**Background**

A firm rents out small handling and assembly cells. It needs a pneumatic parallel gripper, with two jaws that close on the part together, for picking and placing small parts. Units change hands often, run at full line pressure under crews who don't know their history, and return to a hire workshop for rebuilding.

**Goals**

- Total jaw travel: 10.5 mm nominal.
- Closing force: 90 N a jaw at 6 bar, gripping up to 20 mm from the middle of the finger seat.
- Payload: 0.45 kg held by friction alone, with a coefficient of 0.1 and a safety factor of 4.
- Each jaw withstands a pull of 178 N away from the gripper's rear, and 90 N across a finger 38 mm from the middle of its seat.
- Closes in 0.06 s at 6 bar without slamming.
- Runs a million cycles between greasings. Seals and worn drive pieces can be renewed with hand tools.

**Constraints**

- 1,500 units a year.
- With jaws open and no fingers: at most 75 mm long, 75 mm across the jaws and 45 mm deep. Mass at most 450 g.
- Filtered air, 2 to 8 bar, dry or oiled, from the cell's two-coil 5/2 valve. M5 fittings with 4 mm studs.
- Mounting, all three ways: two M4 cap screws passing right through the depth, 29.6 mm apart; two M6 screws from below on the same centres; four M4 screws on a 30 mm square at the rear, with two 3 mm dowels 33 mm apart.
- Existing fingers have a slot 10 mm wide and 3 mm deep, edges chamfered 0.6 mm, and two M4 screws 10 mm apart along it.
- The firm's magnetic switches need a seat 6.6 mm wide, 3 mT, and M4 bracket holes 16.8 mm apart.
- Indoor use with light dust.
- The maker is a small pneumatics workshop. It can keep only small, simple dedicated tools, and one fitter builds each unit at a bench.

**Design reasoning**

**What the grip has to be**

The payload sets the grip. Two fingers hold 0.45 kg by friction at 0.45 × 9.81 × 4 / (2 × 0.1) = 88 N a jaw, which agrees with the 90 N asked for. The finger load gives a moment of 90 N × 38 mm = 3.4 N m on a jaw. Hire crews will run at 8 bar, and a jaw will meet something fixed in a machine as it closes or opens, so one jaw may take the whole piston force. I size the drive for that case.

**One piston behind the jaws**

Two pistons across the body could push a jaw each. At 16 mm bore each gives 201 mm² × 0.6 MPa = 121 N, and two bores with 3 mm walls take 41 of the 45 mm depth. It fits, but it doubles the piston seals and needs two racks and a pinion to keep the jaws together, which must be timed at every rebuild. I choose one piston on the centreline, driving both jaws through a cross pin in two sloping cam slots.

**A bore between the mounting screws**

The M4 screws pass beside the cylinder in 5 mm holes, 24.6 mm apart from face to face. A 25 mm bore would break into them. A 22 mm bore leaves 1.3 mm of wall each side.

With an 8 mm rod the pull area is 330 mm², or 198 N at 6 bar. I allow 12 N for the seals. The slots lean 33° from the piston's axis, so an 8.1 mm stroke moves each jaw 8.1 × tan 33° = 5.26 mm. Without friction each jaw gets 186 / (2 × 0.65) = 143 N. With greased contacts at a coefficient of 0.1 I estimate 102 N at 20 mm, still to be tested. A 20 mm bore would give about 81 N on the same basis. Slots at 45° would give only 93 N before friction. Slots at 35° would need a stroke of only 7.5 mm, but would leave 85 N at 38 mm, which holds 0.43 kg and misses the payload.

Pulling closes the jaws. This uses the smaller side of the piston, but the cam's thrust then presses the jaws on the channel's solid floor and not on the cover.

**Jaws that pass each other**

If each jaw stopped short of the centre so as not to meet the other, it would have under 15 mm of guide when open, and 3.4 N m would put some 230 N on each end of it. I let the jaws overlap instead. Each has a tail 4.75 mm thick that runs past the centre, one above and one below the driver's head. The shorter, rear face still has about 23 mm of guide, and the end force falls to about 150 N.

The full-thickness heel is the weak part of this layout. With the jaws open it lies only 3.2 mm inside the body at the cover and 6 mm at the channel's floor. A sideways 90 N on a 38 mm finger twists it. Over a mean width of 4 mm that is 3,420 × 6 / (4 × 19²) = 14 MPa at its ends, to which the jaw's overhang adds up to 90 × 15 × 6 / (19 × 4²) = 27 MPa. The 6061-T6 under the hardcoat yields at about 275 MPa and should carry that, but wear decides it.

The jaws are 16MnCr5, case-hardened and ground. They come in three thickness grades 0.02 mm apart, matched to the gauged channel, to leave 0.015 to 0.045 mm of play.

**Rollers for the cam, shoes for the twist**

At 8 bar the piston pulls with 264 N and pushes with 304 N. If one jaw takes all the push, its cam sees 304 / sin 33° = 558 N. A bare 4 mm pin would slide under that load on a 2 mm radius. A roller of 6.95 mm turns instead, and its 4 mm of contact sees about 1,200 MPa, under the 1,500 MPa or so that hardened 100Cr6 and the jaw's case bear in lasting contact.

The two jaws push the pin in opposite directions at different heights and so twist it. A bronze shoe at each end slides in a slot in the body and takes that twist, which would otherwise wedge the driver's head between the tails. In the one-jaw case a shoe carries 304 / tan 33° × 19.85 / 26.5 = 351 N on flats of 3.5 × 7.9 mm, or 13 MPa. The pin bends at about 351 × 6.65 / 6.3 = 370 MPa, under a fifth of the strength of steel at 60 HRC, which is over 2,000 MPa. The shoe is softer than the hardcoat, so it is the piece that wears and is renewed.

The pin is a standard 4 × 35 dowel with a slip fit. Moulded acetal plugs close the slots and keep it in.

**A cylinder in 38.6 mm**

Behind the 20 mm jaw channel come a bronze bush 8 mm long, a snap-in rod seal, the 9.3 mm piston, its stroke and the end plug. The rod carries the piston, and only the O-ring touches the bore. A screwed end cap would compete with the rear mounting pattern. A plug behind a circlip stays inside the rear face. At 8 bar it pushes with 415 mm² × 0.8 = 332 N, which is 8 MPa on the groove's flank.

**Body and cover**

The body has about 61 cm³ of metal. In steel it would weigh some 475 g, over the limit by itself; in 6061-T6 it weighs about 164 g. A small extrusion die gives the 40 mm square and the two switch channels. The rest is milled and bored, then hard anodised for the sliding jaws and the seal.

The cover is hardened 42CrMo4, since the jaws run on it. Its flange is 2 mm thick, with a cross 6.3 mm high. The screw heads sit in the cross's corners, so stiffness adds little length. A jaw pulled with 178 N levers about 280 N onto the cover's edge; both jaws together give 140 N a screw.

The driver, rollers, piston and end plug are turned from bar. That needs no dedicated tools.

**Air and switches**

Both M5 ports lie on top. Each opens into the cylinder through a 0.85 mm hole that throttles the exhaust. Through 0.8 mm the stroke could take 0.065 s; 0.85 mm passes 13% more air, and I estimate 0.04 to 0.06 s a stroke. A ring magnet on the piston should give 4 mT at the switches. The gripper itself has no cable.

**Building and rebuilding it**

The bush and rod seal go in from the rear, and the dowels into the seat. With the ports up, the fitter slides in the lower plug, shoe and jaw and drops in the roller. The driver and upper jaw follow, then the pin, roller, shoe and plug. The cover closes the stack. The piston goes onto the rod from the rear with one screw, and the end plug and circlip finish it.

Four screws give access to the grease, rollers, shoes and pin, and one circlip and the piston's screw to the seals of piston and plug. For the rod seal the driver must come out as well, so both ends are opened. Drawing the plug drags its seal over the circlip groove, so that seal is renewed each time.

**Check against the brief**

- Travel: met, 10.5 mm nominal. Running play can take about 0.2 mm a jaw when the force reverses.
- Grip: to be tested; 102 N estimated at 20 mm. It falls to about 92 N at 38 mm and 66 N at 100 mm, and to 82 N on short fingers when the grease is spent. That last misses the 90 N and holds only 0.42 kg, so the greasing interval must end before the grip drops below 90 N.
- Payload: to be tested at 20 mm and at 38 mm. At 38 mm the slots' 33° give 85 × tan 35° / tan 33° = 92 N, which holds 92 × 2 × 0.1 / (4 × 9.81) = 0.47 kg. That is an estimate only 4% above the 88 N needed.
- Jaw loads: to be tested for wear of the short heel. The cover's bending under the 178 N pulls isn't shown and must be worked out. At 8 bar the grip itself reaches 3.4 N m on fingers of about 25 mm, so longer ones need less pressure. Hire crews won't lower it, and one jaw may take the whole push, so the jaws and cover must be proved at 304 N / tan 33° × 38 mm = 17.8 N m. The label forbids gripping further out than 38 mm.
- Closing time without slamming: to be tested; if it fails, the 0.85 mm holes must be resized.
- Greasing: to be tested; I plan 1.5 million cycles. There are no wipers, so dust can shorten this. The test must include it, and wipers must be added if a million cycles aren't reached.
- Hand-tool service: met for seals, rollers, shoes, pin and bush. An internal puller takes the old bush out. An M6 screw with a nut and two washers draws the new one in, which would otherwise need a press; the 12 mm washer passes the rod seal's 13 mm lip. We send this set with each spare bush. Spare jaws are ordered by grade.
- Size: met, 64.9 × 65.6 × 40 mm of 75 × 75 × 45 mm.
- Mass: met, 395 g estimated, of 450 g.
- Air supply, fittings, mountings and fingers: met. At 2 bar the piston pulls 66 N against some 12 N in the seals, though the full payload needs about 6 bar; 8 bar puts 0.8 × 11 / 1.3 = 7 MPa in the walls beside the mounting screws. The greased seals take dry or oiled air. The ports have 4.5 mm of full thread, the side holes are 2 × 14.8 = 29.6 mm apart, the rear screws 30 mm and dowels 33 mm, and the key is 10 × 2.8 mm with its screws 10 mm apart. The valve keeps the grip when power is cut, but lost air would release the part. Each unit therefore goes out with a pilot-operated check valve for the closing hose, piloted from the opening hose. It sits close to the gripper but clear of the switches, and has a hand vent, since it traps air in the cylinder. How long it holds is to be tested.
- Switches: seat and holes met, 6.6 mm wide and 16.8 mm apart; field to be tested.
- Volume and tooling: tooling met, with one extrusion die, one small mould and a label die. Volume isn't shown; the hours to machine and fit 1,500 units a year must be worked out.

The jaw proof, the open tests and the missing sums must be done before we release the gripper.

design.py (build123d, millimetres) builds the pieces and their assembly, and ends with product, the parts list, where each made piece names the folder of its shop programs. Its other words: bodies: what moves as one, the first standing still; joins: how the copies of a body hold; joints: a tree, each at 0 in the pose drawn; flexible: thin and springy; stops: copies that meet at the end of a range; loops: pins that close a linkage; order: each copy with the way it comes from, and how far; show: about six seconds of the product at work; stands: false if it is held, hung or bolted down; mounted: what a wall, door or bench holds; along: threaded on before the wire is fixed; yearly: how many are made in a year; spec: the ratings, loads, sizes and flows of such a product; drives: what moves each axis; tools: tool points with their payload.

FILE: design.py
"""Two-jaw pneumatic parallel gripper: 22 mm bore, 8.1 mm stroke, 10.5 mm total jaw travel.

X runs along the piston from the cover's seat to the rear face, the jaws travel along Y, the ports face up.
The jaw driver's head slides between the jaws' tails. Its cross pin carries a roller in each jaw's cam slot,
and a bronze shoe in each of the body's guide slots.
"""
import math

from build123d import *


M3, M4, M5, M6 = (3, 0.5, 2.5), (4, 0.7, 3.3), (5, 0.8, 4.2), (6, 1, 5)
M4_CLEAR = 4.5
M3_MOUTH, M4_MOUTH = 3.4, 4.4
TAP_LEAD, TAP_ROOM = 1.5, 1.5  # in pitches: a bottoming tap's lead, which a thread's depth includes, and the hole under its tip
POINT = 140  # drill point angle
LEAD = 0.3  # lead-in chamfer
PRESS = 0.02  # interference of a pressed pin
SEAL_LEAD_ANGLE = 30  # lead-in where the piston's seal or the rod seal passes

# Body, outside
BODY_L = 58.6
BODY_W = 40  # square
BODY_CORNER = 0.4
SEAT_EDGE, REAR_EDGE = 0.3, 0.8  # chamfers: round the cover's seat, and on the two upright edges at the rear
RIB_W = 11.2
SWITCH_CHANNEL_W = 6.6
SWITCH_CHANNEL_DEPTH = 0.6
SWITCH_HOLES = [(22.5, side * 8.4) for side in (1, -1)]  # M4, for switch brackets
SWITCH_MOUTH = 4.8
SWITCH_THREAD, SWITCH_DRILL = 5.5, 7.5  # depths
LAND_HOLES = [(29.8, 16.5), (26.5, -16.5)]
LAND_HOLE_D, LAND_MOUTH = 2.5, 3
LAND_HOLE_DEPTH = 5
MOUNT_X, MOUNT_Y = 37.2, 14.8  # through holes for M4 cap screws, ISO 4762
MOUNT_HOLES = [(MOUNT_X, side * MOUNT_Y) for side in (1, -1)]
MOUNT_RECESS_W, MOUNT_RECESS_DEPTH = 8, 5
MOUNT_THREAD, MOUNT_MOUTH = 10, 6.4  # the same holes tapped M6 from below
REAR_PITCH, REAR_THREAD, REAR_DRILL = 30, 8, 10.5  # four M4 in the rear face
REAR_DOWEL_PITCH, REAR_DOWEL_D, REAR_DOWEL_DEPTH = 33, 3, 5  # H7 for ISO 8734 dowels

# Air ports: M5 x 0.8 for gasketed fittings, ISO 16030
CLOSE_PORT_X, OPEN_PORT_X = MOUNT_X, 53.6
PORTS = [(CLOSE_PORT_X, 0), (OPEN_PORT_X, 0)]
PORT_FACE_D, PORT_FACE_DEPTH, PORT_MOUTH = 8, 0.2, 5.7
PORT_FULL_THREAD = 4.5  # under the sealing face, for a stud of 4
PORT_THREAD = PORT_FACE_DEPTH + PORT_FULL_THREAD + TAP_LEAD * M5[1]
PORT_DEPTH = PORT_THREAD + TAP_ROOM * M5[1]
PASSAGE_D = 0.85  # throttles the exhaust, so that the jaws don't slam
PASSAGES = [(36, 0), (52, 0)]  # straight down from the ports' floors to the two ends of the cylinder

# Jaw channel and guide slots
CHANNEL_DEPTH, CHANNEL_W = 20, 18
SLOT_W, SLOT_END_X = 7, 15.6  # centre of the round end
TEE_W, TEE_H, TEE_Z = 9, 1.3, 17.5  # groove that keeps a slot plug

# Cylinder, from the jaw channel to the rear face
BORE, ROD_D, STROKE = 22, 8, 8.1  # the bore is honed, hardcoated and then polished to Ra 0.4
ROD_HOLE = 8.5
BUSH_X, BUSH_OD, BUSH_L, BUSH_CHAMFER = 21, 12, 8, 0.4
BUSH_OVERSIZE = 0.03  # as sold, for a press fit in H7
ROD_SEAL_OD, ROD_SEAL_H, ROD_SEAL_GROOVE, ROD_SEAL_PRELOAD = 14, 4, 5, 0.3
LIP_D, LIP_T = 13, 1  # the rod seal snaps in behind this lip
PISTON_L = 9.3
ROD_SEAL_X = BUSH_X + BUSH_L
CHAMBER_X = ROD_SEAL_X + ROD_SEAL_GROOVE + LIP_T
PLUG_X = CHAMBER_X + PISTON_L + STROKE
PLUG_BORE, BORE_LEAD = 23, 0.4
PLUG_STEP_X = PLUG_X + 0.1  # stops the plug's chamfer; the air holds the plug on its circlip, clear of this step
CLIP_T, CLIP_GROOVE_D, CLIP_GROOVE_W, CLIP_EDGE = 1.2, 24.1, 1.3, 1.5  # DIN 472 23 x 1.2
CLIP_LUG, CLIP_BACK, CLIP_HOLE, CLIP_GAP = 4.2, 2.5, 2, 5
CLIP_X = BODY_L - CLIP_EDGE - CLIP_T
CLIP_GROOVE_X = BODY_L - CLIP_EDGE - CLIP_GROOVE_W
PLUG_LEAD_ANGLE, PLUG_LEAD_L = 20, 0.9  # ISO 3601-2 lead-in for the plug's seal, at the rear face and again past the circlip's groove
PLUG_LEAD_EDGE_R, PLUG_LEAD_BLEND_R = 0.1, 1  # at its mouth, and where it meets the bore
PLUG_MOUTH = PLUG_BORE + 2 * PLUG_LEAD_L * math.tan(math.radians(PLUG_LEAD_ANGLE))

# Cover
COVER_W, COVER_FLANGE, COVER_H = 39.5, 2, 6.3
COVER_ARM, COVER_POCKET_R, COVER_CORNER, COVER_EDGE = 14, 7, 0.4, 0.2
COVER_PITCH = 28.5
COVER_ROOT_R = 0.5  # a sharp root would crack in the quench
SCREW_L, SCREW_HEAD_D, SCREW_HEAD_H, SCREW_HEAD_R = 12, 7, 4, 0.5  # ISO 4762 M4
SCREW_KEY, SCREW_SOCKET, SCREW_TIP = 3, 2.2, 0.4
SCREW_KNURLS, SCREW_KNURL_DEPTH, SCREW_KNURL_FROM = 40, 0.1, 0.8
COVER_THREAD, COVER_DRILL = 12.5, 15
DOWELS = [(side * 9, side * 12.5) for side in (1, -1)]  # y, z
DOWEL_D, DOWEL_L, DOWEL_DEPTH, DOWEL_CLEAR = 2.5, 10, 9, 2.6
DOWEL_HOLE = DOWEL_D - PRESS

# Cam drive
CAM_ANGLE = 33  # from the piston's axis
JAW_TRAVEL = STROKE * math.tan(math.radians(CAM_ANGLE))
PIN_X, PIN_D, PIN_L = 5.5, 4, 35  # with the jaws open; the pin floats between the two slot plugs
PIN_AS_SOLD = PIN_D + 0.01  # m6
PIN_HOLE = PIN_AS_SOLD + 0.03  # a slip fit in driver, rollers and shoes
CAM_OVERRUN = 0.4  # the piston stops first
ROLLER_OD, ROLLER_L, ROLLER_FLOAT = SLOT_W - 0.05, 4.6, 0.1
SHOE_W, SHOE_H, SHOE_END_ROOM = SLOT_W - 0.1, 8.5, 0.25  # it slides on hardcoat, in slots cut from two sides
SHOE_FLAT = 2 * (SLOT_END_X - PIN_X - STROKE - SHOE_END_ROOM)
HEAD_D, HEAD_T, HEAD_NOSE, HEAD_BACK = 14, 8.4, 4.5, 6  # the driver's head, about its pin
HEAD_EDGE, FLAT_EDGE, HEAD_PLAY = 0.5, 0.2, 0.02  # chamfers, and the play between each ground flat and a jaw's tail
ROD_PLAY, ROD_BEVEL, ROD_TIP_D = 0.03, 1.4, 7
RELIEF_D, RELIEF_W = 7.4, 1.2  # run-out for the grinding wheel
ROD_THREAD, ROD_DRILL = 8, 10

# Jaws, in the open position
JAW_PLAY_X, JAW_PLAY_Z = 0.04, 0.06  # the hardcoat takes 0.03 of the latter
JAW_GRADES = {"A": -0.02, "B": 0, "C": 0.02}  # on the thickness, B as drawn; the coated channel is gauged and takes the pair that leaves 0.015 to 0.045
JAW_FRONT, JAW_REAR, JAW_T = JAW_PLAY_X / 2, CHANNEL_DEPTH - JAW_PLAY_X / 2, CHANNEL_W - JAW_PLAY_Z
JAW_SHOULDER = 30
JAW_FRONT_EDGE, JAW_REAR_EDGE = 0.4, 0.8
KEY_W, KEY_H, KEY_R, KEY_EDGE = 10, 2.8, 2, 0.5
ROOT_R = 0.5  # at the key's root and in the other inside corners
FINGER_PITCH = 10  # two M4 for a finger, which seats on the shoulders: its slot's edges need a chamfer of 0.6 x 45 to clear the key's root
FINGER_THREAD, FINGER_DRILL = 7, 9.5
# Each jaw's tail lies on one flank of the channel, and its heel, which is of full thickness, on both. Tail and heel end on a slant, so
# that the heel is longest at the rear, where the driver's head doesn't back the tail. Their ends at the cover and at the channel's floor:
TAIL_Y, LAP_ROOM, LAP_CORNER = (-6, -3.2), 0.3, 0.4
HEEL_Y = tuple(2 * JAW_TRAVEL + LAP_ROOM - y for y in TAIL_Y)
RECESS_Y = JAW_TRAVEL + HEAD_D / 2 + LAP_ROOM
RECESS_Z = HEAD_T / 2 + HEAD_PLAY
HEEL_Z = LAP_ROOM - RECESS_Z
ROLLER_Z = HEAD_T / 2 + ROLLER_FLOAT
SHOE_Z = ROLLER_Z + ROLLER_L + ROLLER_FLOAT

# Piston and bore plug
PISTON_D, SOCKET_DEPTH = BORE - 0.5, 4  # the rod carries the piston, and only its seal touches the bore
SOCKET_RING, SOCKET_GROOVE_D, SOCKET_GROOVE_W, SOCKET_LAND = (7.5, 1), 9.5, 1.3, 1  # shuts the way through the screw's hole
HUB_D, HUB_L, BOSS_D, BOSS_L = 15.8, 3.4, 12, 0.6  # the hub stops on the body, the boss on the bore plug
PISTON_RING, PISTON_GROOVE_D, PISTON_GROOVE_W, PISTON_LAND = (18, 2), 18.5, 2.5, 1.3  # 12% squeeze
MAGNET_OD, MAGNET_ID, MAGNET_T, MAGNET_EDGE = 21, 16, 3, 0.2  # gives 4 mT at a switch in either channel
SUNK_L, SUNK_HEAD_D, SUNK_KEY, SUNK_SOCKET, SUNK_BELOW = 10, 8.96, 2.5, 1.8, 0.3  # ISO 10642 M4
ROD_L = CHAMBER_X + SOCKET_DEPTH - PIN_X
PLUG_D, PLUG_L = PLUG_BORE - 0.08, CLIP_X - PLUG_X
PULLER_D, PULLER_H, PULLER_THREAD, PULLER_DRILL = 10, 2.5, 3.7, 4.5  # boss with an M3 to draw the plug out by
PLUG_RING, PLUG_GROOVE_D, PLUG_GROOVE_W, PLUG_LAND = (20, 1.5), 20.6, 1.9, 0.8

# Slot plug and label
SLOT_PLUG_PLAY, SLOT_PLUG_R, DRAFT = 0.1, 0.3, 0.5  # play a side
FLANGE_PLAY, FLANGE_H = 0.15, 1
PIN_TRACK_W, PIN_TRACK_DEPTH, PIN_TRACK_R = 4.6, 0.3, 0.25  # room for the drive pin's end: ISO 8734 allows it 0.5 over its length
FLANGE_W = TEE_W - 2 * FLANGE_PLAY
SLOT_PLUG_Z = TEE_Z + FLANGE_PLAY
SLOT_PLUG_H = BODY_W / 2 - SLOT_PLUG_Z
LABEL_W, LABEL_L, LABEL_T, LABEL_R = 13, 27.5, 0.1, 1
LABEL_X, LABEL_Z = 32.3, 18.2  # on the near side; its print, not drawn here, forbids gripping further out than 38 mm

AXIS_Z = BODY_W / 2
BASE = (Align.CENTER, Align.CENTER, Align.MIN)


def point_length(d):
    """Length of a drill's cone."""
    return d / 2 / math.tan(math.radians(POINT / 2))


def lead_length(radial):
    """Length of a seal's lead-in that widens a bore by so much a side."""
    return radial / math.tan(math.radians(SEAL_LEAD_ANGLE))


def hole(d, depth, mouth, thread=None, thread_depth=0, flat=False):
    """What a countersunk hole takes away, from z = 0 down; a thread stands at its major diameter."""
    top = thread[0] if thread else d
    steps = [(top / 2, -thread_depth), (d / 2, -thread_depth)] if thread else []
    tip = depth + (0 if flat else point_length(d))
    with BuildPart(mode=Mode.PRIVATE) as cutter:
        with BuildSketch(Plane.XZ) as half:
            Polygon((0, 0), (0, -tip), (d / 2, -depth), *steps[::-1], (top / 2, (top - mouth) / 2), (mouth / 2, 0), align=None)
        revolve(half.sketch, axis=Axis.Z)
    return cutter.part


def tongue(width, start=0):
    """Outline of a guide slot: square at the cover, round at its end."""
    with BuildSketch(mode=Mode.PRIVATE) as outline:
        with BuildLine():
            Polyline((SLOT_END_X, width / 2), (start, width / 2), (start, -width / 2), (SLOT_END_X, -width / 2))
            ThreePointArc((SLOT_END_X, -width / 2), (SLOT_END_X + width / 2, 0), (SLOT_END_X, width / 2))
        make_face()
    return outline.sketch


def make_body():
    """Hardcoated extrusion; origin on the piston's axis in the cover's seat."""
    half = BODY_W / 2
    top, floor = Plane.XY.offset(half), Plane.XY.offset(half - SWITCH_CHANNEL_DEPTH)
    under = Plane((0, 0, -half), x_dir=(1, 0, 0), z_dir=(0, 0, -1))
    seat, rear = Plane((0, 0, 0), x_dir=(0, 1, 0), z_dir=(-1, 0, 0)), Plane.YZ.offset(BODY_L)
    with BuildPart() as body:
        # Extruded section with two switch channels
        with BuildSketch(Plane.YZ):
            RectangleRounded(BODY_W, BODY_W, BODY_CORNER)
            with Locations(*[(side * (RIB_W + SWITCH_CHANNEL_W) / 2, half) for side in (1, -1)]):
                Rectangle(SWITCH_CHANNEL_W, 2 * SWITCH_CHANNEL_DEPTH, mode=Mode.SUBTRACT)
        extrude(amount=BODY_L)

        # Chamfers at both ends
        block = Box(BODY_L, BODY_W, BODY_W, align=(Align.MIN, Align.CENTER, Align.CENTER), mode=Mode.PRIVATE)
        block = block.chamfer(SEAT_EDGE, None, block.edges().group_by(Axis.X)[0])
        add(block.chamfer(REAR_EDGE, None, block.edges().filter_by(Axis.Z).group_by(Axis.X)[-1]), mode=Mode.INTERSECT)

        # Jaw channel
        wall = CHANNEL_W / 2
        with BuildSketch(Plane.YZ):
            Polygon((0, 0), (half, 0), (half, wall + LEAD), (half - LEAD, wall), (0, wall), align=None)
            mirror(about=Plane.XZ)
            mirror(about=Plane.YZ)
        extrude(amount=CHANNEL_DEPTH, mode=Mode.SUBTRACT)
        with BuildSketch(Plane.XZ):
            Polygon((0, wall + LEAD), (0, -wall - LEAD), (LEAD, -wall), (LEAD, wall), align=None)
        extrude(amount=half, both=True, mode=Mode.SUBTRACT)

        # Guide slots, with grooves for their plugs
        with BuildSketch():
            add(tongue(SLOT_W))
        extrude(amount=half, both=True, mode=Mode.SUBTRACT)
        with BuildSketch(Plane.XY.offset(TEE_Z), Plane.XY.offset(-TEE_Z - TEE_H)):
            add(tongue(TEE_W))
        extrude(amount=TEE_H, mode=Mode.SUBTRACT)

        # Rod guide, seal groove, cylinder, plug seat and circlip groove
        groove_end, clip_end = ROD_SEAL_X + ROD_SEAL_GROOVE, BODY_L - CLIP_EDGE
        with BuildSketch() as bore:
            Polygon((CHANNEL_DEPTH, 0), (BODY_L + 1, 0), (BODY_L + 1, half), (BODY_L, half), (BODY_L, PLUG_MOUTH / 2), (BODY_L - PLUG_LEAD_L, PLUG_BORE / 2),
                    (clip_end, PLUG_BORE / 2), (clip_end, CLIP_GROOVE_D / 2), (CLIP_GROOVE_X, CLIP_GROOVE_D / 2),
                    (CLIP_GROOVE_X, PLUG_MOUTH / 2), (CLIP_GROOVE_X - PLUG_LEAD_L, PLUG_BORE / 2),
                    (PLUG_STEP_X, PLUG_BORE / 2), (PLUG_STEP_X, BORE / 2 + BORE_LEAD), (PLUG_STEP_X - lead_length(BORE_LEAD), BORE / 2), (CHAMBER_X, BORE / 2),
                    (CHAMBER_X, LIP_D / 2 + LEAD), (CHAMBER_X - lead_length(LEAD), LIP_D / 2), (groove_end, LIP_D / 2), (groove_end, ROD_SEAL_OD / 2),
                    (ROD_SEAL_X, ROD_SEAL_OD / 2), (ROD_SEAL_X, BUSH_OD / 2 + LEAD), (ROD_SEAL_X - LEAD, BUSH_OD / 2), (BUSH_X, BUSH_OD / 2),
                    (BUSH_X, ROD_HOLE / 2), (CHANNEL_DEPTH + LEAD, ROD_HOLE / 2), (CHANNEL_DEPTH, ROD_HOLE / 2 + LEAD), align=None)
            for x in (BODY_L, CLIP_GROOVE_X):  # the edges of both lead-ins for the plug's seal
                fillet(bore.vertices().sort_by_distance((x, PLUG_MOUTH / 2))[0], PLUG_LEAD_EDGE_R)
                fillet(bore.vertices().sort_by_distance((x - PLUG_LEAD_L, PLUG_BORE / 2))[0], PLUG_LEAD_BLEND_R)
        revolve(axis=Axis.X, mode=Mode.SUBTRACT)

        # Air ports and their passages
        with Locations(top), Locations(*PORTS):
            Cylinder(PORT_FACE_D / 2, 2 * PORT_FACE_DEPTH, mode=Mode.SUBTRACT)
            add(hole(M5[2], PORT_DEPTH, PORT_MOUTH + 2 * PORT_FACE_DEPTH, M5, PORT_THREAD, flat=True), mode=Mode.SUBTRACT)
        with Locations(top), Locations(*PASSAGES):
            Cylinder(PASSAGE_D / 2, BODY_W, mode=Mode.SUBTRACT)

        # Mounting holes in recesses that are open to the sides
        with BuildSketch(top):
            with Locations(*[(MOUNT_X, side * half) for side in (1, -1)]):
                SlotCenterToCenter(2 * (half - MOUNT_Y), MOUNT_RECESS_W, rotation=90)
        extrude(amount=-MOUNT_RECESS_DEPTH, mode=Mode.SUBTRACT)
        with Locations(under), Locations(*MOUNT_HOLES):
            add(hole(M6[2], BODY_W, MOUNT_MOUTH, M6, MOUNT_THREAD), mode=Mode.SUBTRACT)
        with Locations(top.offset(-MOUNT_RECESS_DEPTH)), Locations(*MOUNT_HOLES):
            add(hole(M6[2], MOUNT_RECESS_DEPTH, M6[2] + 2 * LEAD), mode=Mode.SUBTRACT)

        # Holes for switch brackets
        with Locations(floor), Locations(*SWITCH_HOLES):
            add(hole(M4[2], SWITCH_DRILL, SWITCH_MOUTH, M4, SWITCH_THREAD), mode=Mode.SUBTRACT)
        with Locations(top), Locations(*LAND_HOLES):
            add(hole(LAND_HOLE_D, LAND_HOLE_DEPTH, LAND_MOUTH), mode=Mode.SUBTRACT)

        # Holes for the cover's screws and dowels
        with Locations(seat):
            with GridLocations(COVER_PITCH, COVER_PITCH, 2, 2):
                add(hole(M4[2], COVER_DRILL, M4_MOUTH, M4, COVER_THREAD), mode=Mode.SUBTRACT)
            with Locations(*[(y, -z) for y, z in DOWELS]):
                add(hole(DOWEL_HOLE, DOWEL_DEPTH, DOWEL_D + 2 * LEAD), mode=Mode.SUBTRACT)

        # Rear mounting face
        with Locations(rear):
            with GridLocations(REAR_PITCH, REAR_PITCH, 2, 2):
                add(hole(M4[2], REAR_DRILL, M4_MOUTH, M4, REAR_THREAD), mode=Mode.SUBTRACT)
            with GridLocations(REAR_DOWEL_PITCH, 0, 2, 1):
                add(hole(REAR_DOWEL_D, REAR_DOWEL_DEPTH, REAR_DOWEL_D + 2 * LEAD), mode=Mode.SUBTRACT)
    return body.part


def cam_ends(overrun=CAM_OVERRUN):
    """Centres of the two round ends of a jaw's cam slot."""
    dx, dy = overrun * math.cos(math.radians(CAM_ANGLE)), overrun * math.sin(math.radians(CAM_ANGLE))
    return (PIN_X - dx, -dy), (PIN_X + STROKE + dx, JAW_TRAVEL + dy)


def lap_edge(front_y, rear_y):
    """A step across a jaw, from outside its front face to outside its rear face; it flares at both ends, so that no sharp corner meets the guide."""
    slope, flare = (rear_y - front_y) / CHANNEL_DEPTH, LAP_CORNER + 1
    (x0, y0), (x1, y1) = [(x, front_y + slope * x) for x in (JAW_FRONT + LAP_CORNER, JAW_REAR - LAP_CORNER)]
    return [(x0 - flare, y0 + flare), (x0, y0), (x1, y1), (x1 + flare, y1 + flare)]


def lap_cut(front_y, rear_y, floor):
    """What such a step takes from the jaw's inner end, below z = floor."""
    edge = lap_edge(front_y, rear_y)
    with BuildPart(mode=Mode.PRIVATE) as cutter:
        with BuildSketch(Plane.XY.offset(floor)) as plan:
            Polygon((edge[0][0], -BODY_W), (edge[-1][0], -BODY_W), *edge[::-1], align=None)
        extrude(plan.sketch, amount=-BODY_W)
        fillet(cutter.edges().group_by(Axis.Z)[-1], ROOT_R)
    return cutter.part


def make_jaw():
    """Case-hardened slide with a soft keyed end; it has the body's origin when it is open."""
    middle = CHANNEL_DEPTH / 2
    with BuildPart() as jaw:
        # Bar with chamfered edges
        with BuildSketch(Plane.XZ.offset(-TAIL_Y[0])) as section:
            with Locations((middle, 0)):
                Rectangle(JAW_REAR - JAW_FRONT, JAW_T)
            chamfer(section.vertices().group_by(Axis.X)[0], JAW_FRONT_EDGE)
            chamfer(section.vertices().group_by(Axis.X)[-1], JAW_REAR_EDGE)
        extrude(amount=TAIL_Y[0] - JAW_SHOULDER)

        # Key that locates the finger
        with BuildSketch() as plan:
            with Locations((middle, JAW_SHOULDER)):
                Rectangle(JAW_REAR - JAW_FRONT, KEY_H, align=(Align.CENTER, Align.MIN))
            fillet(plan.vertices().group_by(Axis.Y)[-1], KEY_R)
        key = extrude(amount=KEY_W / 2, both=True, mode=Mode.PRIVATE)
        rim = key.edges().filter_by(Plane.XY).filter_by_position(Axis.Y, JAW_SHOULDER + KEY_EDGE / 2, JAW_SHOULDER + 2 * KEY_H)
        add(key.chamfer(KEY_EDGE, None, rim))
        fillet(jaw.edges().filter_by(Axis.X).filter_by(lambda edge: edge.is_interior), ROOT_R)

        # Tail's end, recess for the driver's head, and room for the other jaw's tail
        add(lap_cut(*TAIL_Y, JAW_T), mode=Mode.SUBTRACT)
        add(lap_cut(RECESS_Y, RECESS_Y, RECESS_Z), mode=Mode.SUBTRACT)
        add(lap_cut(*HEEL_Y, HEEL_Z), mode=Mode.SUBTRACT)

        # Cam slot
        with BuildSketch():
            SlotArc(Edge.make_line(*cam_ends()), SLOT_W)
        extrude(amount=CHANNEL_W, mode=Mode.SUBTRACT)

        # Chamfers on the sliding faces: the ends of tail and heel, and both rims of the cam slot
        for z in (-JAW_T / 2, RECESS_Z, JAW_T / 2):
            face = jaw.faces().filter_by(Plane.XY).filter_by_position(Axis.Z, z - 0.01, z + 0.01)[0]
            end = face.outer_wire().edges().filter_by(lambda edge: edge.length > middle).sort_by(Axis.Y)[0]
            chamfer([end, *[edge for rim in face.inner_wires() for edge in rim.edges()]], LEAD)

        # Finger screws
        with Locations(Plane((middle, JAW_SHOULDER + KEY_H, 0), x_dir=(1, 0, 0), z_dir=(0, 1, 0))), GridLocations(FINGER_PITCH, 0, 2, 1):
            add(hole(M4[2], FINGER_DRILL, M4_MOUTH, M4, FINGER_THREAD), mode=Mode.SUBTRACT)
    return jaw.part


def make_cover():
    """Hardened plate over the jaws, stiffened by a cross; its ground face is z = 0."""
    with BuildPart() as cover:
        with BuildSketch():
            RectangleRounded(COVER_W, COVER_W, COVER_CORNER)
        extrude(amount=COVER_H)
        chamfer(cover.edges().group_by(Axis.Z)[0], COVER_EDGE)
        with BuildSketch(Plane.XY.offset(COVER_FLANGE)):
            with GridLocations(COVER_W + COVER_ARM, COVER_W + COVER_ARM, 2, 2):
                RectangleRounded(COVER_W, COVER_W, COVER_POCKET_R)
        extrude(amount=COVER_H, mode=Mode.SUBTRACT)
        fillet(cover.edges().filter_by(lambda edge: edge.is_interior), COVER_ROOT_R)
        with GridLocations(COVER_PITCH, COVER_PITCH, 2, 2):
            Hole(M4_CLEAR / 2)
        with Locations(Rotation(180, 0, 0)), Locations(*DOWELS):
            CounterSinkHole(DOWEL_CLEAR / 2, DOWEL_CLEAR / 2 + LEAD, counter_sink_angle=90)
    return cover.part


def make_jaw_driver():
    """Piston rod with a flatted head; the origin is on the drive pin, which lies along Y."""
    rod = (ROD_D - ROD_PLAY) / 2
    with BuildPart() as driver:
        with BuildSketch(Plane.XZ):
            Polygon((0, -HEAD_NOSE), (HEAD_D / 2 - HEAD_EDGE, -HEAD_NOSE), (HEAD_D / 2, HEAD_EDGE - HEAD_NOSE), (HEAD_D / 2, HEAD_BACK - HEAD_EDGE),
                    (HEAD_D / 2 - HEAD_EDGE, HEAD_BACK), (RELIEF_D / 2, HEAD_BACK), (RELIEF_D / 2, HEAD_BACK + RELIEF_W), (rod, HEAD_BACK + RELIEF_W),
                    (rod, ROD_L - ROD_BEVEL), (ROD_TIP_D / 2, ROD_L), (0, ROD_L), align=None)
        revolve(axis=Axis.Z)
        with GridLocations(0, HEAD_T + HEAD_D, 1, 2):
            Box(HEAD_D, HEAD_D, 2 * HEAD_BACK, mode=Mode.SUBTRACT)
        chamfer(driver.edges().filter_by(Axis.X), FLAT_EDGE)
        with Locations(*[Plane((0, side * HEAD_T / 2, 0), z_dir=(0, side, 0)) for side in (1, -1)]):
            CounterSinkHole(PIN_HOLE / 2, PIN_HOLE / 2 + LEAD, counter_sink_angle=90)
        with Locations((0, 0, ROD_L)):
            add(hole(M4[2], ROD_DRILL, M4_MOUTH, M4, ROD_THREAD), mode=Mode.SUBTRACT)
    return driver.part


def make_cam_roller():
    """Turns freely on the drive pin, and drives a jaw through its cam slot."""
    with BuildPart() as roller:
        Cylinder(ROLLER_OD / 2, ROLLER_L, align=BASE)
        Hole(PIN_HOLE / 2)
        chamfer(roller.edges().filter_by(GeomType.CIRCLE), LEAD)
    return roller.part


def make_guide_shoe():
    """Takes the twist that the two jaws put on the drive pin into the body, on flat faces; it is the softer part, and is renewed when worn."""
    with BuildPart() as shoe:
        with BuildSketch():
            SlotCenterToCenter(SHOE_FLAT, SHOE_W)
        extrude(amount=SHOE_H)
        Hole(PIN_HOLE / 2)
        chamfer(shoe.edges().filter_by(Plane.XY), LEAD)
    return shoe.part


def make_piston():
    """The hub, which faces the jaws, stands on z = 0."""
    r, groove, back = PISTON_D / 2, HUB_L + PISTON_LAND, PISTON_L - BOSS_L
    with BuildPart() as piston:
        with BuildSketch(Plane.XZ):
            Polygon((0, 0), (HUB_D / 2 - LEAD, 0), (HUB_D / 2, LEAD), (HUB_D / 2, HUB_L), (r - LEAD, HUB_L), (r, HUB_L + LEAD),
                    (r, groove), (PISTON_GROOVE_D / 2, groove), (PISTON_GROOVE_D / 2, groove + PISTON_GROOVE_W), (r, groove + PISTON_GROOVE_W),
                    (r, back - LEAD), (r - LEAD, back), (BOSS_D / 2 + BOSS_L, back), (BOSS_D / 2, PISTON_L), (0, PISTON_L), align=None)
        revolve(axis=Axis.Z)
        with Locations(Rotation(180, 0, 0)):
            add(hole(ROD_D, SOCKET_DEPTH, ROD_D + 2 * LEAD, flat=True), mode=Mode.SUBTRACT)
        with Locations((0, 0, SOCKET_LAND)):
            Cylinder(SOCKET_GROOVE_D / 2, SOCKET_GROOVE_W, align=BASE, mode=Mode.SUBTRACT)
        with Locations((0, 0, PISTON_L)):
            CounterSinkHole(M4_CLEAR / 2, SUNK_HEAD_D / 2 + SUNK_BELOW, counter_sink_angle=90)
    return piston.part


def make_bore_plug():
    """The face toward the piston is z = 0; the outer rim has no chamfer, so that it bears square on the circlip."""
    with BuildPart() as plug:
        Cylinder(PLUG_D / 2, PLUG_L, align=BASE)
        chamfer(plug.edges().sort_by(Axis.Z)[0], LEAD)
        with BuildSketch(Plane.XY.offset(PLUG_LAND)):
            Circle(PLUG_BORE / 2)
            Circle(PLUG_GROOVE_D / 2, mode=Mode.SUBTRACT)
        extrude(amount=PLUG_GROOVE_W, mode=Mode.SUBTRACT)
        with Locations((0, 0, PLUG_L)):
            Cylinder(PULLER_D / 2, PULLER_H, align=BASE)
        chamfer(plug.edges().sort_by(Axis.Z)[-1], LEAD)
        with Locations((0, 0, PLUG_L + PULLER_H)):
            add(hole(M3[2], PULLER_DRILL, M3_MOUTH, M3, PULLER_THREAD), mode=Mode.SUBTRACT)
    return plug.part


def pin_track():
    """The hollow in a slot plug's underside; it is open toward the cover."""
    with BuildPart(mode=Mode.PRIVATE) as track:
        extrude(tongue(PIN_TRACK_W), amount=PIN_TRACK_DEPTH, taper=DRAFT)
        fillet(track.edges().group_by(Axis.Z)[-1].sort_by(Axis.X)[1:], PIN_TRACK_R)
    return track.part


def make_slot_plug():
    """Closes a guide slot; its underside, on z = 0, keeps a shoe in place, and the track in it the drive pin."""
    play = SLOT_PLUG_PLAY
    with BuildPart() as plug:
        extrude(tongue(FLANGE_W, play), amount=FLANGE_H, taper=DRAFT)
        extrude(tongue(SLOT_W - 2 * play, play), amount=SLOT_PLUG_H, taper=DRAFT)
        fillet(plug.edges().filter_by(lambda edge: edge.is_interior), SLOT_PLUG_R)
        add(pin_track(), mode=Mode.SUBTRACT)
    return plug.part


def make_label():
    with BuildPart() as label:
        with BuildSketch():
            RectangleRounded(LABEL_W, LABEL_L, LABEL_R)
        extrude(amount=LABEL_T)
    return label.part


# Bought parts


def make_cover_screw():
    with BuildPart() as screw:
        Cylinder(SCREW_HEAD_D / 2, SCREW_HEAD_H, align=BASE)
        fillet(screw.edges().sort_by(Axis.Z)[-1], SCREW_HEAD_R)
        with BuildSketch(Plane.XY.offset(SCREW_KNURL_FROM)):
            with PolarLocations(SCREW_HEAD_D / 2, SCREW_KNURLS):
                RegularPolygon(SCREW_KNURL_DEPTH, 4)
        extrude(amount=SCREW_HEAD_H, mode=Mode.SUBTRACT)
        with BuildSketch():
            Circle(M4[0] / 2)
        extrude(amount=-SCREW_L)
        chamfer(screw.edges().sort_by(Axis.Z)[0], SCREW_TIP)
        with BuildSketch(Plane.XY.offset(SCREW_HEAD_H)):
            RegularPolygon(SCREW_KEY / 2, 6, major_radius=False)
        extrude(amount=-SCREW_SOCKET, mode=Mode.SUBTRACT)
    return screw.part


def make_piston_screw():
    with BuildPart() as screw:
        with BuildSketch(Plane.XZ):
            r = M4[0] / 2
            Polygon((0, 0), (0, -SUNK_L), (r - SCREW_TIP, -SUNK_L), (r, SCREW_TIP - SUNK_L), (r, r - SUNK_HEAD_D / 2), (SUNK_HEAD_D / 2, 0), align=None)
        revolve(axis=Axis.Z)
        with BuildSketch():
            RegularPolygon(SUNK_KEY / 2, 6, major_radius=False)
        extrude(amount=-SUNK_SOCKET, mode=Mode.SUBTRACT)
    return screw.part


def dowel_pin(d, length):
    """ISO 8734; the bevelled end, which goes in first, is on z = 0."""
    bevel = 0.16 * d
    with BuildPart() as pin:
        with Locations((0, 0, bevel)):
            Cylinder(d / 2, length - bevel, align=BASE)
        fillet(pin.edges().sort_by(Axis.Z)[-1], 0.08 * d)
        Cone(d / 2 - bevel * math.tan(math.radians(15)), d / 2, bevel, align=BASE)
    return pin.part


def make_drive_pin():
    return dowel_pin(PIN_AS_SOLD, PIN_L)


def make_cover_dowel():
    return dowel_pin(DOWEL_D, DOWEL_L)


def o_ring(bore, cord):
    with BuildPart() as ring:
        Torus((bore + cord) / 2, cord / 2)
    return ring.part


def make_piston_seal():
    """Stretched onto its groove, so that it presses on groove and bore alike."""
    cord = PISTON_RING[1]
    return o_ring((PISTON_GROOVE_D + BORE) / 2 - cord, cord)


def make_socket_seal():
    return o_ring(*SOCKET_RING)


def make_plug_seal():
    return o_ring(*PLUG_RING)


def make_rod_bush():
    with BuildPart() as bush:
        Cylinder((BUSH_OD + BUSH_OVERSIZE) / 2, BUSH_L, align=BASE)
        Hole(ROD_D / 2)
        chamfer(bush.edges().filter_by(GeomType.CIRCLE), BUSH_CHAMFER)
    return bush.part


def make_rod_seal():
    """Soft U-cup for air, made to be folded into a closed groove: the heel is on z = 0, the lips open toward the pressure and are drawn unsqueezed."""
    r, w, h = ROD_D / 2, (ROD_SEAL_OD - ROD_D) / 2, ROD_SEAL_H
    inner = [(0.5, 0.55), (0.3, 1), (0.05, 1), (-ROD_SEAL_PRELOAD / w, 0.82), (0.05, 0.4), (0.02, 0.06), (0.07, 0)]  # in parts of its width and height
    outer = [(1 - u, v) for u, v in inner[:0:-1]]
    with BuildPart() as seal:
        with BuildSketch(Plane.XZ):
            Polygon(*[(r + u * w, v * h) for u, v in inner + outer], align=None)
        revolve(axis=Axis.Z)
    return seal.part


def make_magnet():
    with BuildPart() as magnet:
        Cylinder(MAGNET_OD / 2, MAGNET_T, align=BASE)
        Hole(MAGNET_ID / 2)
        chamfer(magnet.edges().filter_by(GeomType.CIRCLE), MAGNET_EDGE)
    return magnet.part


def make_circlip():
    outer = CLIP_GROOVE_D / 2
    reach, across = outer - CLIP_LUG + CLIP_HOLE, CLIP_GAP / 2 + CLIP_HOLE
    turn = math.asin(across / reach)
    with BuildPart() as ring:
        with BuildSketch() as flat:
            Circle(outer + CLIP_BACK)
            with Locations((0, -0.2 * CLIP_BACK)):
                Circle(outer - 0.8 * CLIP_BACK, mode=Mode.SUBTRACT)  # the ring thins toward its lugs
            with Locations(Rotation(0, 0, math.degrees(turn))), Locations((-CLIP_GAP / 4, -outer)):
                Rectangle(2 * CLIP_HOLE + CLIP_GAP / 2, 2 * CLIP_LUG)
            mirror(about=Plane.YZ)
            Circle(outer, mode=Mode.INTERSECT)
            Rectangle(CLIP_GAP, 2 * outer, align=(Align.CENTER, Align.MAX), mode=Mode.SUBTRACT)
            fillet(flat.vertices(), 0.2 * CLIP_BACK)
            with Locations(*[(side * across, -reach * math.cos(turn)) for side in (-1, 1)]):
                Circle(CLIP_HOLE / 2, mode=Mode.SUBTRACT)
        extrude(amount=CLIP_T)
    return ring.part


def rearward(x, y=0, z=0):
    """A place beside the piston's axis, with the piece's Z toward the rear face and its Y up."""
    return Location(Plane((x, y, AXIS_Z + z), x_dir=(0, 1, 0), z_dir=(1, 0, 0)))


def forward(x, y=0, z=0):
    """The same with the piece's Z toward the cover and its Y down."""
    return Location(Plane((x, y, AXIS_Z + z), x_dir=(0, 1, 0), z_dir=(-1, 0, 0)))


if __name__ == "__main__":
    jaw, slot_plug, screw, dowel = make_jaw(), make_slot_plug(), make_cover_screw(), make_cover_dowel()
    cam_roller, guide_shoe = make_cam_roller(), make_guide_shoe()
    upper, lower = Location((0, 0, AXIS_Z)), Location((0, 0, AXIS_Z), (180, 0, 0))
    corners = [(y * COVER_PITCH / 2, z * COVER_PITCH / 2) for z in (1, -1) for y in (1, -1)]
    assembly = Compound(children=[
        upper * make_body(),  # Body-1
        upper * jaw,  # Jaw-1
        lower * jaw,  # Jaw-2
        forward(0) * make_cover(),  # Cover-1
        *[forward(-COVER_FLANGE, y, z) * screw for y, z in corners],  # Cover screw
        *[forward(DOWEL_L - COVER_FLANGE, y, z) * dowel for y, z in DOWELS],  # Cover dowel
        *[side * Location((0, 0, SLOT_PLUG_Z)) * slot_plug for side in (upper, lower)],  # Slot plug
        Location((LABEL_X, -BODY_W / 2, LABEL_Z), (90, 0, 0)) * make_label(),  # Label-1
        rearward(PIN_X) * make_jaw_driver(),  # Jaw driver-1
        Location((PIN_X, 0, AXIS_Z - PIN_L / 2)) * make_drive_pin(),  # Drive pin-1
        *[side * Location((PIN_X, 0, ROLLER_Z)) * cam_roller for side in (upper, lower)],  # Cam roller
        *[side * Location((PIN_X, 0, SHOE_Z)) * guide_shoe for side in (upper, lower)],  # Guide shoe
        rearward(BUSH_X) * make_rod_bush(),  # Rod bush-1
        rearward(ROD_SEAL_X) * make_rod_seal(),  # Rod seal-1
        rearward(CHAMBER_X) * make_piston(),  # Piston-1
        rearward(CHAMBER_X + HUB_L - MAGNET_T) * make_magnet(),  # Magnet-1
        rearward(CHAMBER_X + HUB_L + PISTON_LAND + PISTON_GROOVE_W / 2) * make_piston_seal(),  # Piston seal-1
        rearward(CHAMBER_X + SOCKET_LAND + SOCKET_GROOVE_W / 2) * make_socket_seal(),  # Socket seal-1
        rearward(CHAMBER_X + PISTON_L - SUNK_BELOW) * make_piston_screw(),  # Piston screw-1
        rearward(PLUG_X) * make_bore_plug(),  # Bore plug-1
        rearward(PLUG_X + PLUG_LAND + PLUG_GROOVE_W / 2) * make_plug_seal(),  # Plug seal-1
        rearward(CLIP_X) * make_circlip(),  # Circlip-1
    ])

# Supply: filtered air, 2 to 8 bar, from a two-coil 5/2 valve of the host machine, which keeps the grip when its power is cut.
# Only the air holds the grip: there is no spring, brake or self-locking. A pilot-operated check valve for the closing hose,
# which goes out with each unit, traps that air when the supply fails.
# The front port feeds the rod side and closes the jaws, the rear port opens them. There is no cable or board;
# the piston's magnet is for accessory switches, which are sold apart and lie in the two channels.
# Lubrication: bore, rod and seals are coated with a mineral pneumatic grease that suits nitrile, so the air may be dry or oiled;
# guides, cam slots, pin, rollers and shoes with lithium EP grease, NLGI 2, which is renewed under the cover every 1.5 million cycles.
RATED_BAR, PEAK_BAR = 6, 8
PULL_AREA = math.pi / 4 * (BORE ** 2 - ROD_D ** 2)
RATED_PULL, PEAK_PULL = round(PULL_AREA * RATED_BAR / 10), round(PULL_AREA * PEAK_BAR / 10)
STROKE_SECONDS = 0.06  # closing, the slower way
GRIP = 90  # a jaw's closing force at the rated pressure, greased (friction 0.1), up to 38 mm from its middle; longer fingers give less
FINGER_L, AXIAL_LOAD = 38, 178  # the lever at which that force gives a jaw's rated moment, and its rated load along the piston
CAM_X, CAM_Y = math.cos(math.radians(CAM_ANGLE)), math.sin(math.radians(CAM_ANGLE))
CAM_Z, GUIDE_Z = ROLLER_Z + ROLLER_L / 2, SHOE_Z + SHOE_H / 2
ROLLERS, SHOES = {"Cam roller-1": CAM_Z, "Cam roller-2": -CAM_Z}, {"Guide shoe-1": GUIDE_Z, "Guide shoe-2": -GUIDE_Z}
SHOE_SWING = math.degrees(math.asin((SLOT_W - SHOE_W) / SHOE_FLAT))
KEY_Y = JAW_SHOULDER + KEY_H
FROM_REAR, FROM_FRONT, FROM_ABOVE = [1, 0, 0], [-1, 0, 0], [0, 0, 1]

product = {
    "name": "Pneumatic parallel gripper",
    "yearly": 1500,
    "pieces": {
        "Body": {"folder": "body", "material": "aluminium 6061-T6", "finish": "#585750 hard anodised aluminium"},
        "Jaw": {"folder": "jaw", "material": "case-hardening steel 16MnCr5", "finish": "ground steel"},
        "Cover": {"folder": "cover", "material": "alloy steel 42CrMo4", "finish": "#5c5953 phosphated steel"},
        "Jaw driver": {"folder": "jaw_driver", "material": "case-hardening steel 16MnCr5", "finish": "ground steel"},
        "Cam roller": {"folder": "cam_roller", "material": "bearing steel 100Cr6", "finish": "ground steel"},
        "Guide shoe": {"folder": "guide_shoe", "material": "phosphor bronze", "finish": "bronze"},
        "Piston": {"folder": "piston", "material": "aluminium 6061-T6", "finish": "anodised aluminium"},
        "Bore plug": {"folder": "bore_plug", "material": "aluminium 6061-T6", "finish": "anodised aluminium"},
        "Slot plug": {"folder": "slot_plug", "material": "acetal (POM)", "finish": "#2c2d30 plastic"},
        "Label": {"folder": "label", "material": "PET", "finish": "#b9b672 plastic"},  # self-adhesive film, cut here without its liner
        "Cover screw": {"bought": "ISO4762 M4x12", "finish": "blackened steel"},
        "Piston screw": {"bought": "ISO10642 M4x10", "finish": "blackened steel"},
        "Drive pin": {"bought": "hardened dowel pin 4 m6 x 35, steel, ISO 8734", "material": "hardened steel, 60 HRC", "finish": "ground steel", "grams": 3.45},
        "Cover dowel": {"bought": "hardened dowel pin 2.5 m6 x 10, steel, ISO 8734", "material": "hardened steel, 60 HRC", "finish": "ground steel", "grams": 0.39},
        "Rod bush": {"bought": "sintered bronze bush 8 x 12 x 8", "material": "sintered bronze SINT-A50, oil-soaked", "finish": "bronze, brass-coloured", "grams": 3.32},
        "Rod seal": {"bought": "pneumatic rod seal 8 x 14 x 4, polyurethane u-cup, snap-in", "material": "TPU", "finish": "blue", "grams": 0.4},
        "Piston seal": {"bought": "ORING 18x2", "material": "rubber NBR", "finish": "black rubber"},
        "Socket seal": {"bought": "ORING 7.5x1", "material": "rubber NBR", "finish": "black rubber"},
        "Plug seal": {"bought": "ORING 20x1.5", "material": "rubber NBR", "finish": "black rubber"},
        "Magnet": {"bought": "ring magnet 21 x 16 x 3, magnetised along, sintered neodymium N42", "material": "neodymium magnet", "finish": "nickel", "grams": 3.2},
        "Circlip": {"bought": "bore circlip DIN 472 23 x 1.2, groove 24.1 x 1.3", "material": "spring steel", "finish": "blackened spring steel", "grams": 1.3, "flexible": True},
    },
    "bodies": {
        "housing": ["Body-1"],
        "piston": ["Piston-1", "Piston seal-1", "Socket seal-1", "Magnet-1", "Piston screw-1", "Jaw driver-1", "Drive pin-1"],
        "far jaw": ["Jaw-1"],
        "near jaw": ["Jaw-2"],
        **{copy.lower(): [copy] for copy in [*ROLLERS, *SHOES]},
    },
    "joins": [
        ["Rod bush-1", "Body-1", "press"],
        ["Cover dowel-1", "Body-1", "press"],
        ["Cover dowel-2", "Body-1", "press"],
        ["Magnet-1", "Piston-1", "glue"],
        ["Label-1", "Body-1", "glue"],
    ],
    "joints": [
        {"name": "stroke", "type": "slide", "on": "housing", "moves": "piston", "at": [BUSH_X + BUSH_L / 2, 0, AXIS_Z], "axis": [1, 0, 0], "range": [0, STROKE]},
        {"name": "far jaw", "type": "slide", "on": "housing", "moves": "far jaw", "at": [CHANNEL_DEPTH / 2, BODY_W / 4, AXIS_Z], "axis": [0, -1, 0], "range": [0, JAW_TRAVEL]},
        {"name": "near jaw", "type": "slide", "on": "housing", "moves": "near jaw", "at": [CHANNEL_DEPTH / 2, -BODY_W / 4, AXIS_Z], "axis": [0, 1, 0], "range": [0, JAW_TRAVEL]},
        *[{"name": copy.lower(), "type": "hinge", "on": "piston", "moves": copy.lower(), "at": [PIN_X, 0, AXIS_Z + z], "axis": [0, 0, 1]} for copy, z in ROLLERS.items()],
        # A shoe swivels on the pin, within its slot's play, and so lies flat on the flank
        *[{"name": copy.lower(), "type": "hinge", "on": "piston", "moves": copy.lower(), "at": [PIN_X, 0, AXIS_Z + z], "axis": [0, 0, 1], "range": [-SHOE_SWING, SHOE_SWING]}
          for copy, z in SHOES.items()],
    ],
    "loops": [
        {"between": ["far jaw", "cam roller-1"], "type": "slot", "at": [PIN_X, 0, AXIS_Z + CAM_Z], "axis": [0, 0, 1], "along": [CAM_X, CAM_Y, 0]},
        {"between": ["near jaw", "cam roller-2"], "type": "slot", "at": [PIN_X, 0, AXIS_Z - CAM_Z], "axis": [0, 0, 1], "along": [CAM_X, -CAM_Y, 0]},
    ],
    "stops": [
        {"joint": "stroke", "at": 0, "between": ["Piston-1", "Body-1"]},
        {"joint": "stroke", "at": STROKE, "between": ["Piston-1", "Bore plug-1"]},
        *[{"joint": copy.lower(), "at": side * SHOE_SWING, "between": [copy, "Body-1"]} for copy in SHOES for side in (1, -1)],
    ],
    # The cylinder is rated by its pull, the weaker way, before the seals' friction.
    "drives": [{"joint": "stroke", "by": ["Body-1", "Piston-1"], "rated": RATED_PULL, "peak": PEAK_PULL, "speed": round(STROKE / STROKE_SECONDS), "brake": False}],
    "tools": [{"on": "Jaw-2", "at": [CHANNEL_DEPTH / 2, -KEY_Y, AXIS_Z], "payload_kg": 0.45}],
    "order": [
        {"put": ["Body-1"]},
        {"put": ["Rod bush-1"], "from": FROM_REAR, "travel": 45},
        {"put": ["Rod seal-1"], "from": FROM_REAR, "travel": 35},
        {"put": ["Cover dowel-1", "Cover dowel-2"], "from": FROM_FRONT, "travel": 12},
        # With the ports up, the drive is stacked in the body, greased, one piece at a time: each rests on what is there
        {"put": ["Slot plug-2"], "from": FROM_FRONT, "travel": 25},
        {"put": ["Guide shoe-2"], "from": FROM_FRONT, "travel": 15},
        {"put": ["Jaw-2"], "from": FROM_FRONT, "travel": 25},
        {"put": ["Cam roller-2"], "from": FROM_ABOVE, "travel": 32},
        {"put": ["Jaw driver-1"], "from": FROM_FRONT, "travel": 45},
        {"put": ["Jaw-1"], "from": FROM_FRONT, "travel": 25},
        {"put": ["Drive pin-1"], "from": FROM_ABOVE, "travel": 40},
        {"put": ["Cam roller-1"], "from": FROM_ABOVE, "travel": 20},
        {"put": ["Guide shoe-1"], "from": FROM_ABOVE, "travel": 15},
        {"put": ["Slot plug-1"], "from": FROM_FRONT, "travel": 25},
        {"put": ["Cover-1"], "from": FROM_FRONT, "travel": 10},
        {"put": [f"Cover screw-{k}" for k in (1, 2, 3, 4)], "from": FROM_FRONT, "travel": 20},
        # The cover now backs the rod and the shoes hold it against turning; bore and seals are greased
        {"group": "piston set", "steps": [
            {"put": ["Piston-1"]},
            {"put": ["Magnet-1"], "from": FROM_FRONT, "travel": 8},
            {"put": ["Socket seal-1"], "from": FROM_FRONT, "travel": 8},
            {"put": ["Piston seal-1"], "from": FROM_REAR, "travel": 8}]},
        {"put": ["@piston set"], "from": FROM_REAR, "travel": 30},
        {"put": ["Piston screw-1"], "from": FROM_REAR, "travel": 35},
        {"group": "plug set", "steps": [
            {"put": ["Bore plug-1"]},
            {"put": ["Plug seal-1"], "from": FROM_FRONT, "travel": 8}]},
        {"put": ["@plug set"], "from": FROM_REAR, "travel": 15},
        {"put": ["Circlip-1"], "from": FROM_REAR, "travel": 8},
        {"put": ["Label-1"], "from": [0, -1, 0], "travel": 20},
    ],
    "show": [
        {"move": {"stroke": STROKE}, "seconds": 1.5},
        {"move": {"stroke": STROKE}, "seconds": 0.8},
        {"move": {"stroke": 0}, "seconds": 1.5},
        {"move": {"stroke": STROKE}, "seconds": 0.6},
        {"move": {"stroke": STROKE}, "seconds": 0.8},
        {"move": {"stroke": 0}, "seconds": 0.6},
    ],
    "stands": False,
    "mounted": ["Body-1"],
    "spec": {
        "size": [BODY_L + COVER_H, 2 * KEY_Y, BODY_W],
        "grams": 395,
        "work": [{"drive": "stroke", "by": "fluid", "out": "near jaw", "travel": JAW_TRAVEL, "newtons": GRIP, "rated": RATED_PULL}],
        "loads": [
            {"in": "Body-1", "bar": PEAK_BAR},
            {"on": "Jaw-1", "newtons": AXIAL_LOAD, "way": [-1, 0, 0], "at": [CHANNEL_DEPTH / 2, KEY_Y, AXIS_Z]},
            {"on": "Jaw-2", "newtons": AXIAL_LOAD, "way": [-1, 0, 0], "at": [CHANNEL_DEPTH / 2, -KEY_Y, AXIS_Z]},
            {"on": "Jaw-2", "newtons": GRIP, "way": [0, -1, 0], "at": [CHANNEL_DEPTH / 2 - FINGER_L, -KEY_Y, AXIS_Z]},
            {"on": "Jaw-1", "newtons": GRIP, "way": [0, 0, 1], "at": [CHANNEL_DEPTH / 2 - FINGER_L, KEY_Y, AXIS_Z]},
        ],
        "flows": [
            {"of": "air", "bar": PEAK_BAR, "in": [CLOSE_PORT_X, 0, BODY_W - 1], "out": [CHAMBER_X + HUB_L / 2, 0, AXIS_Z + (BORE + MAGNET_OD) / 4]},
            {"of": "air", "bar": PEAK_BAR, "in": [OPEN_PORT_X, 0, BODY_W - 1], "out": [PLUG_X - STROKE / 2, 0, AXIS_Z]},
        ],
        "mates": [["Body-1", "M5"], ["Jaw-1", "M4"], ["Jaw-2", "M4"], ["Bore plug-1", "M3"]],
    },
}
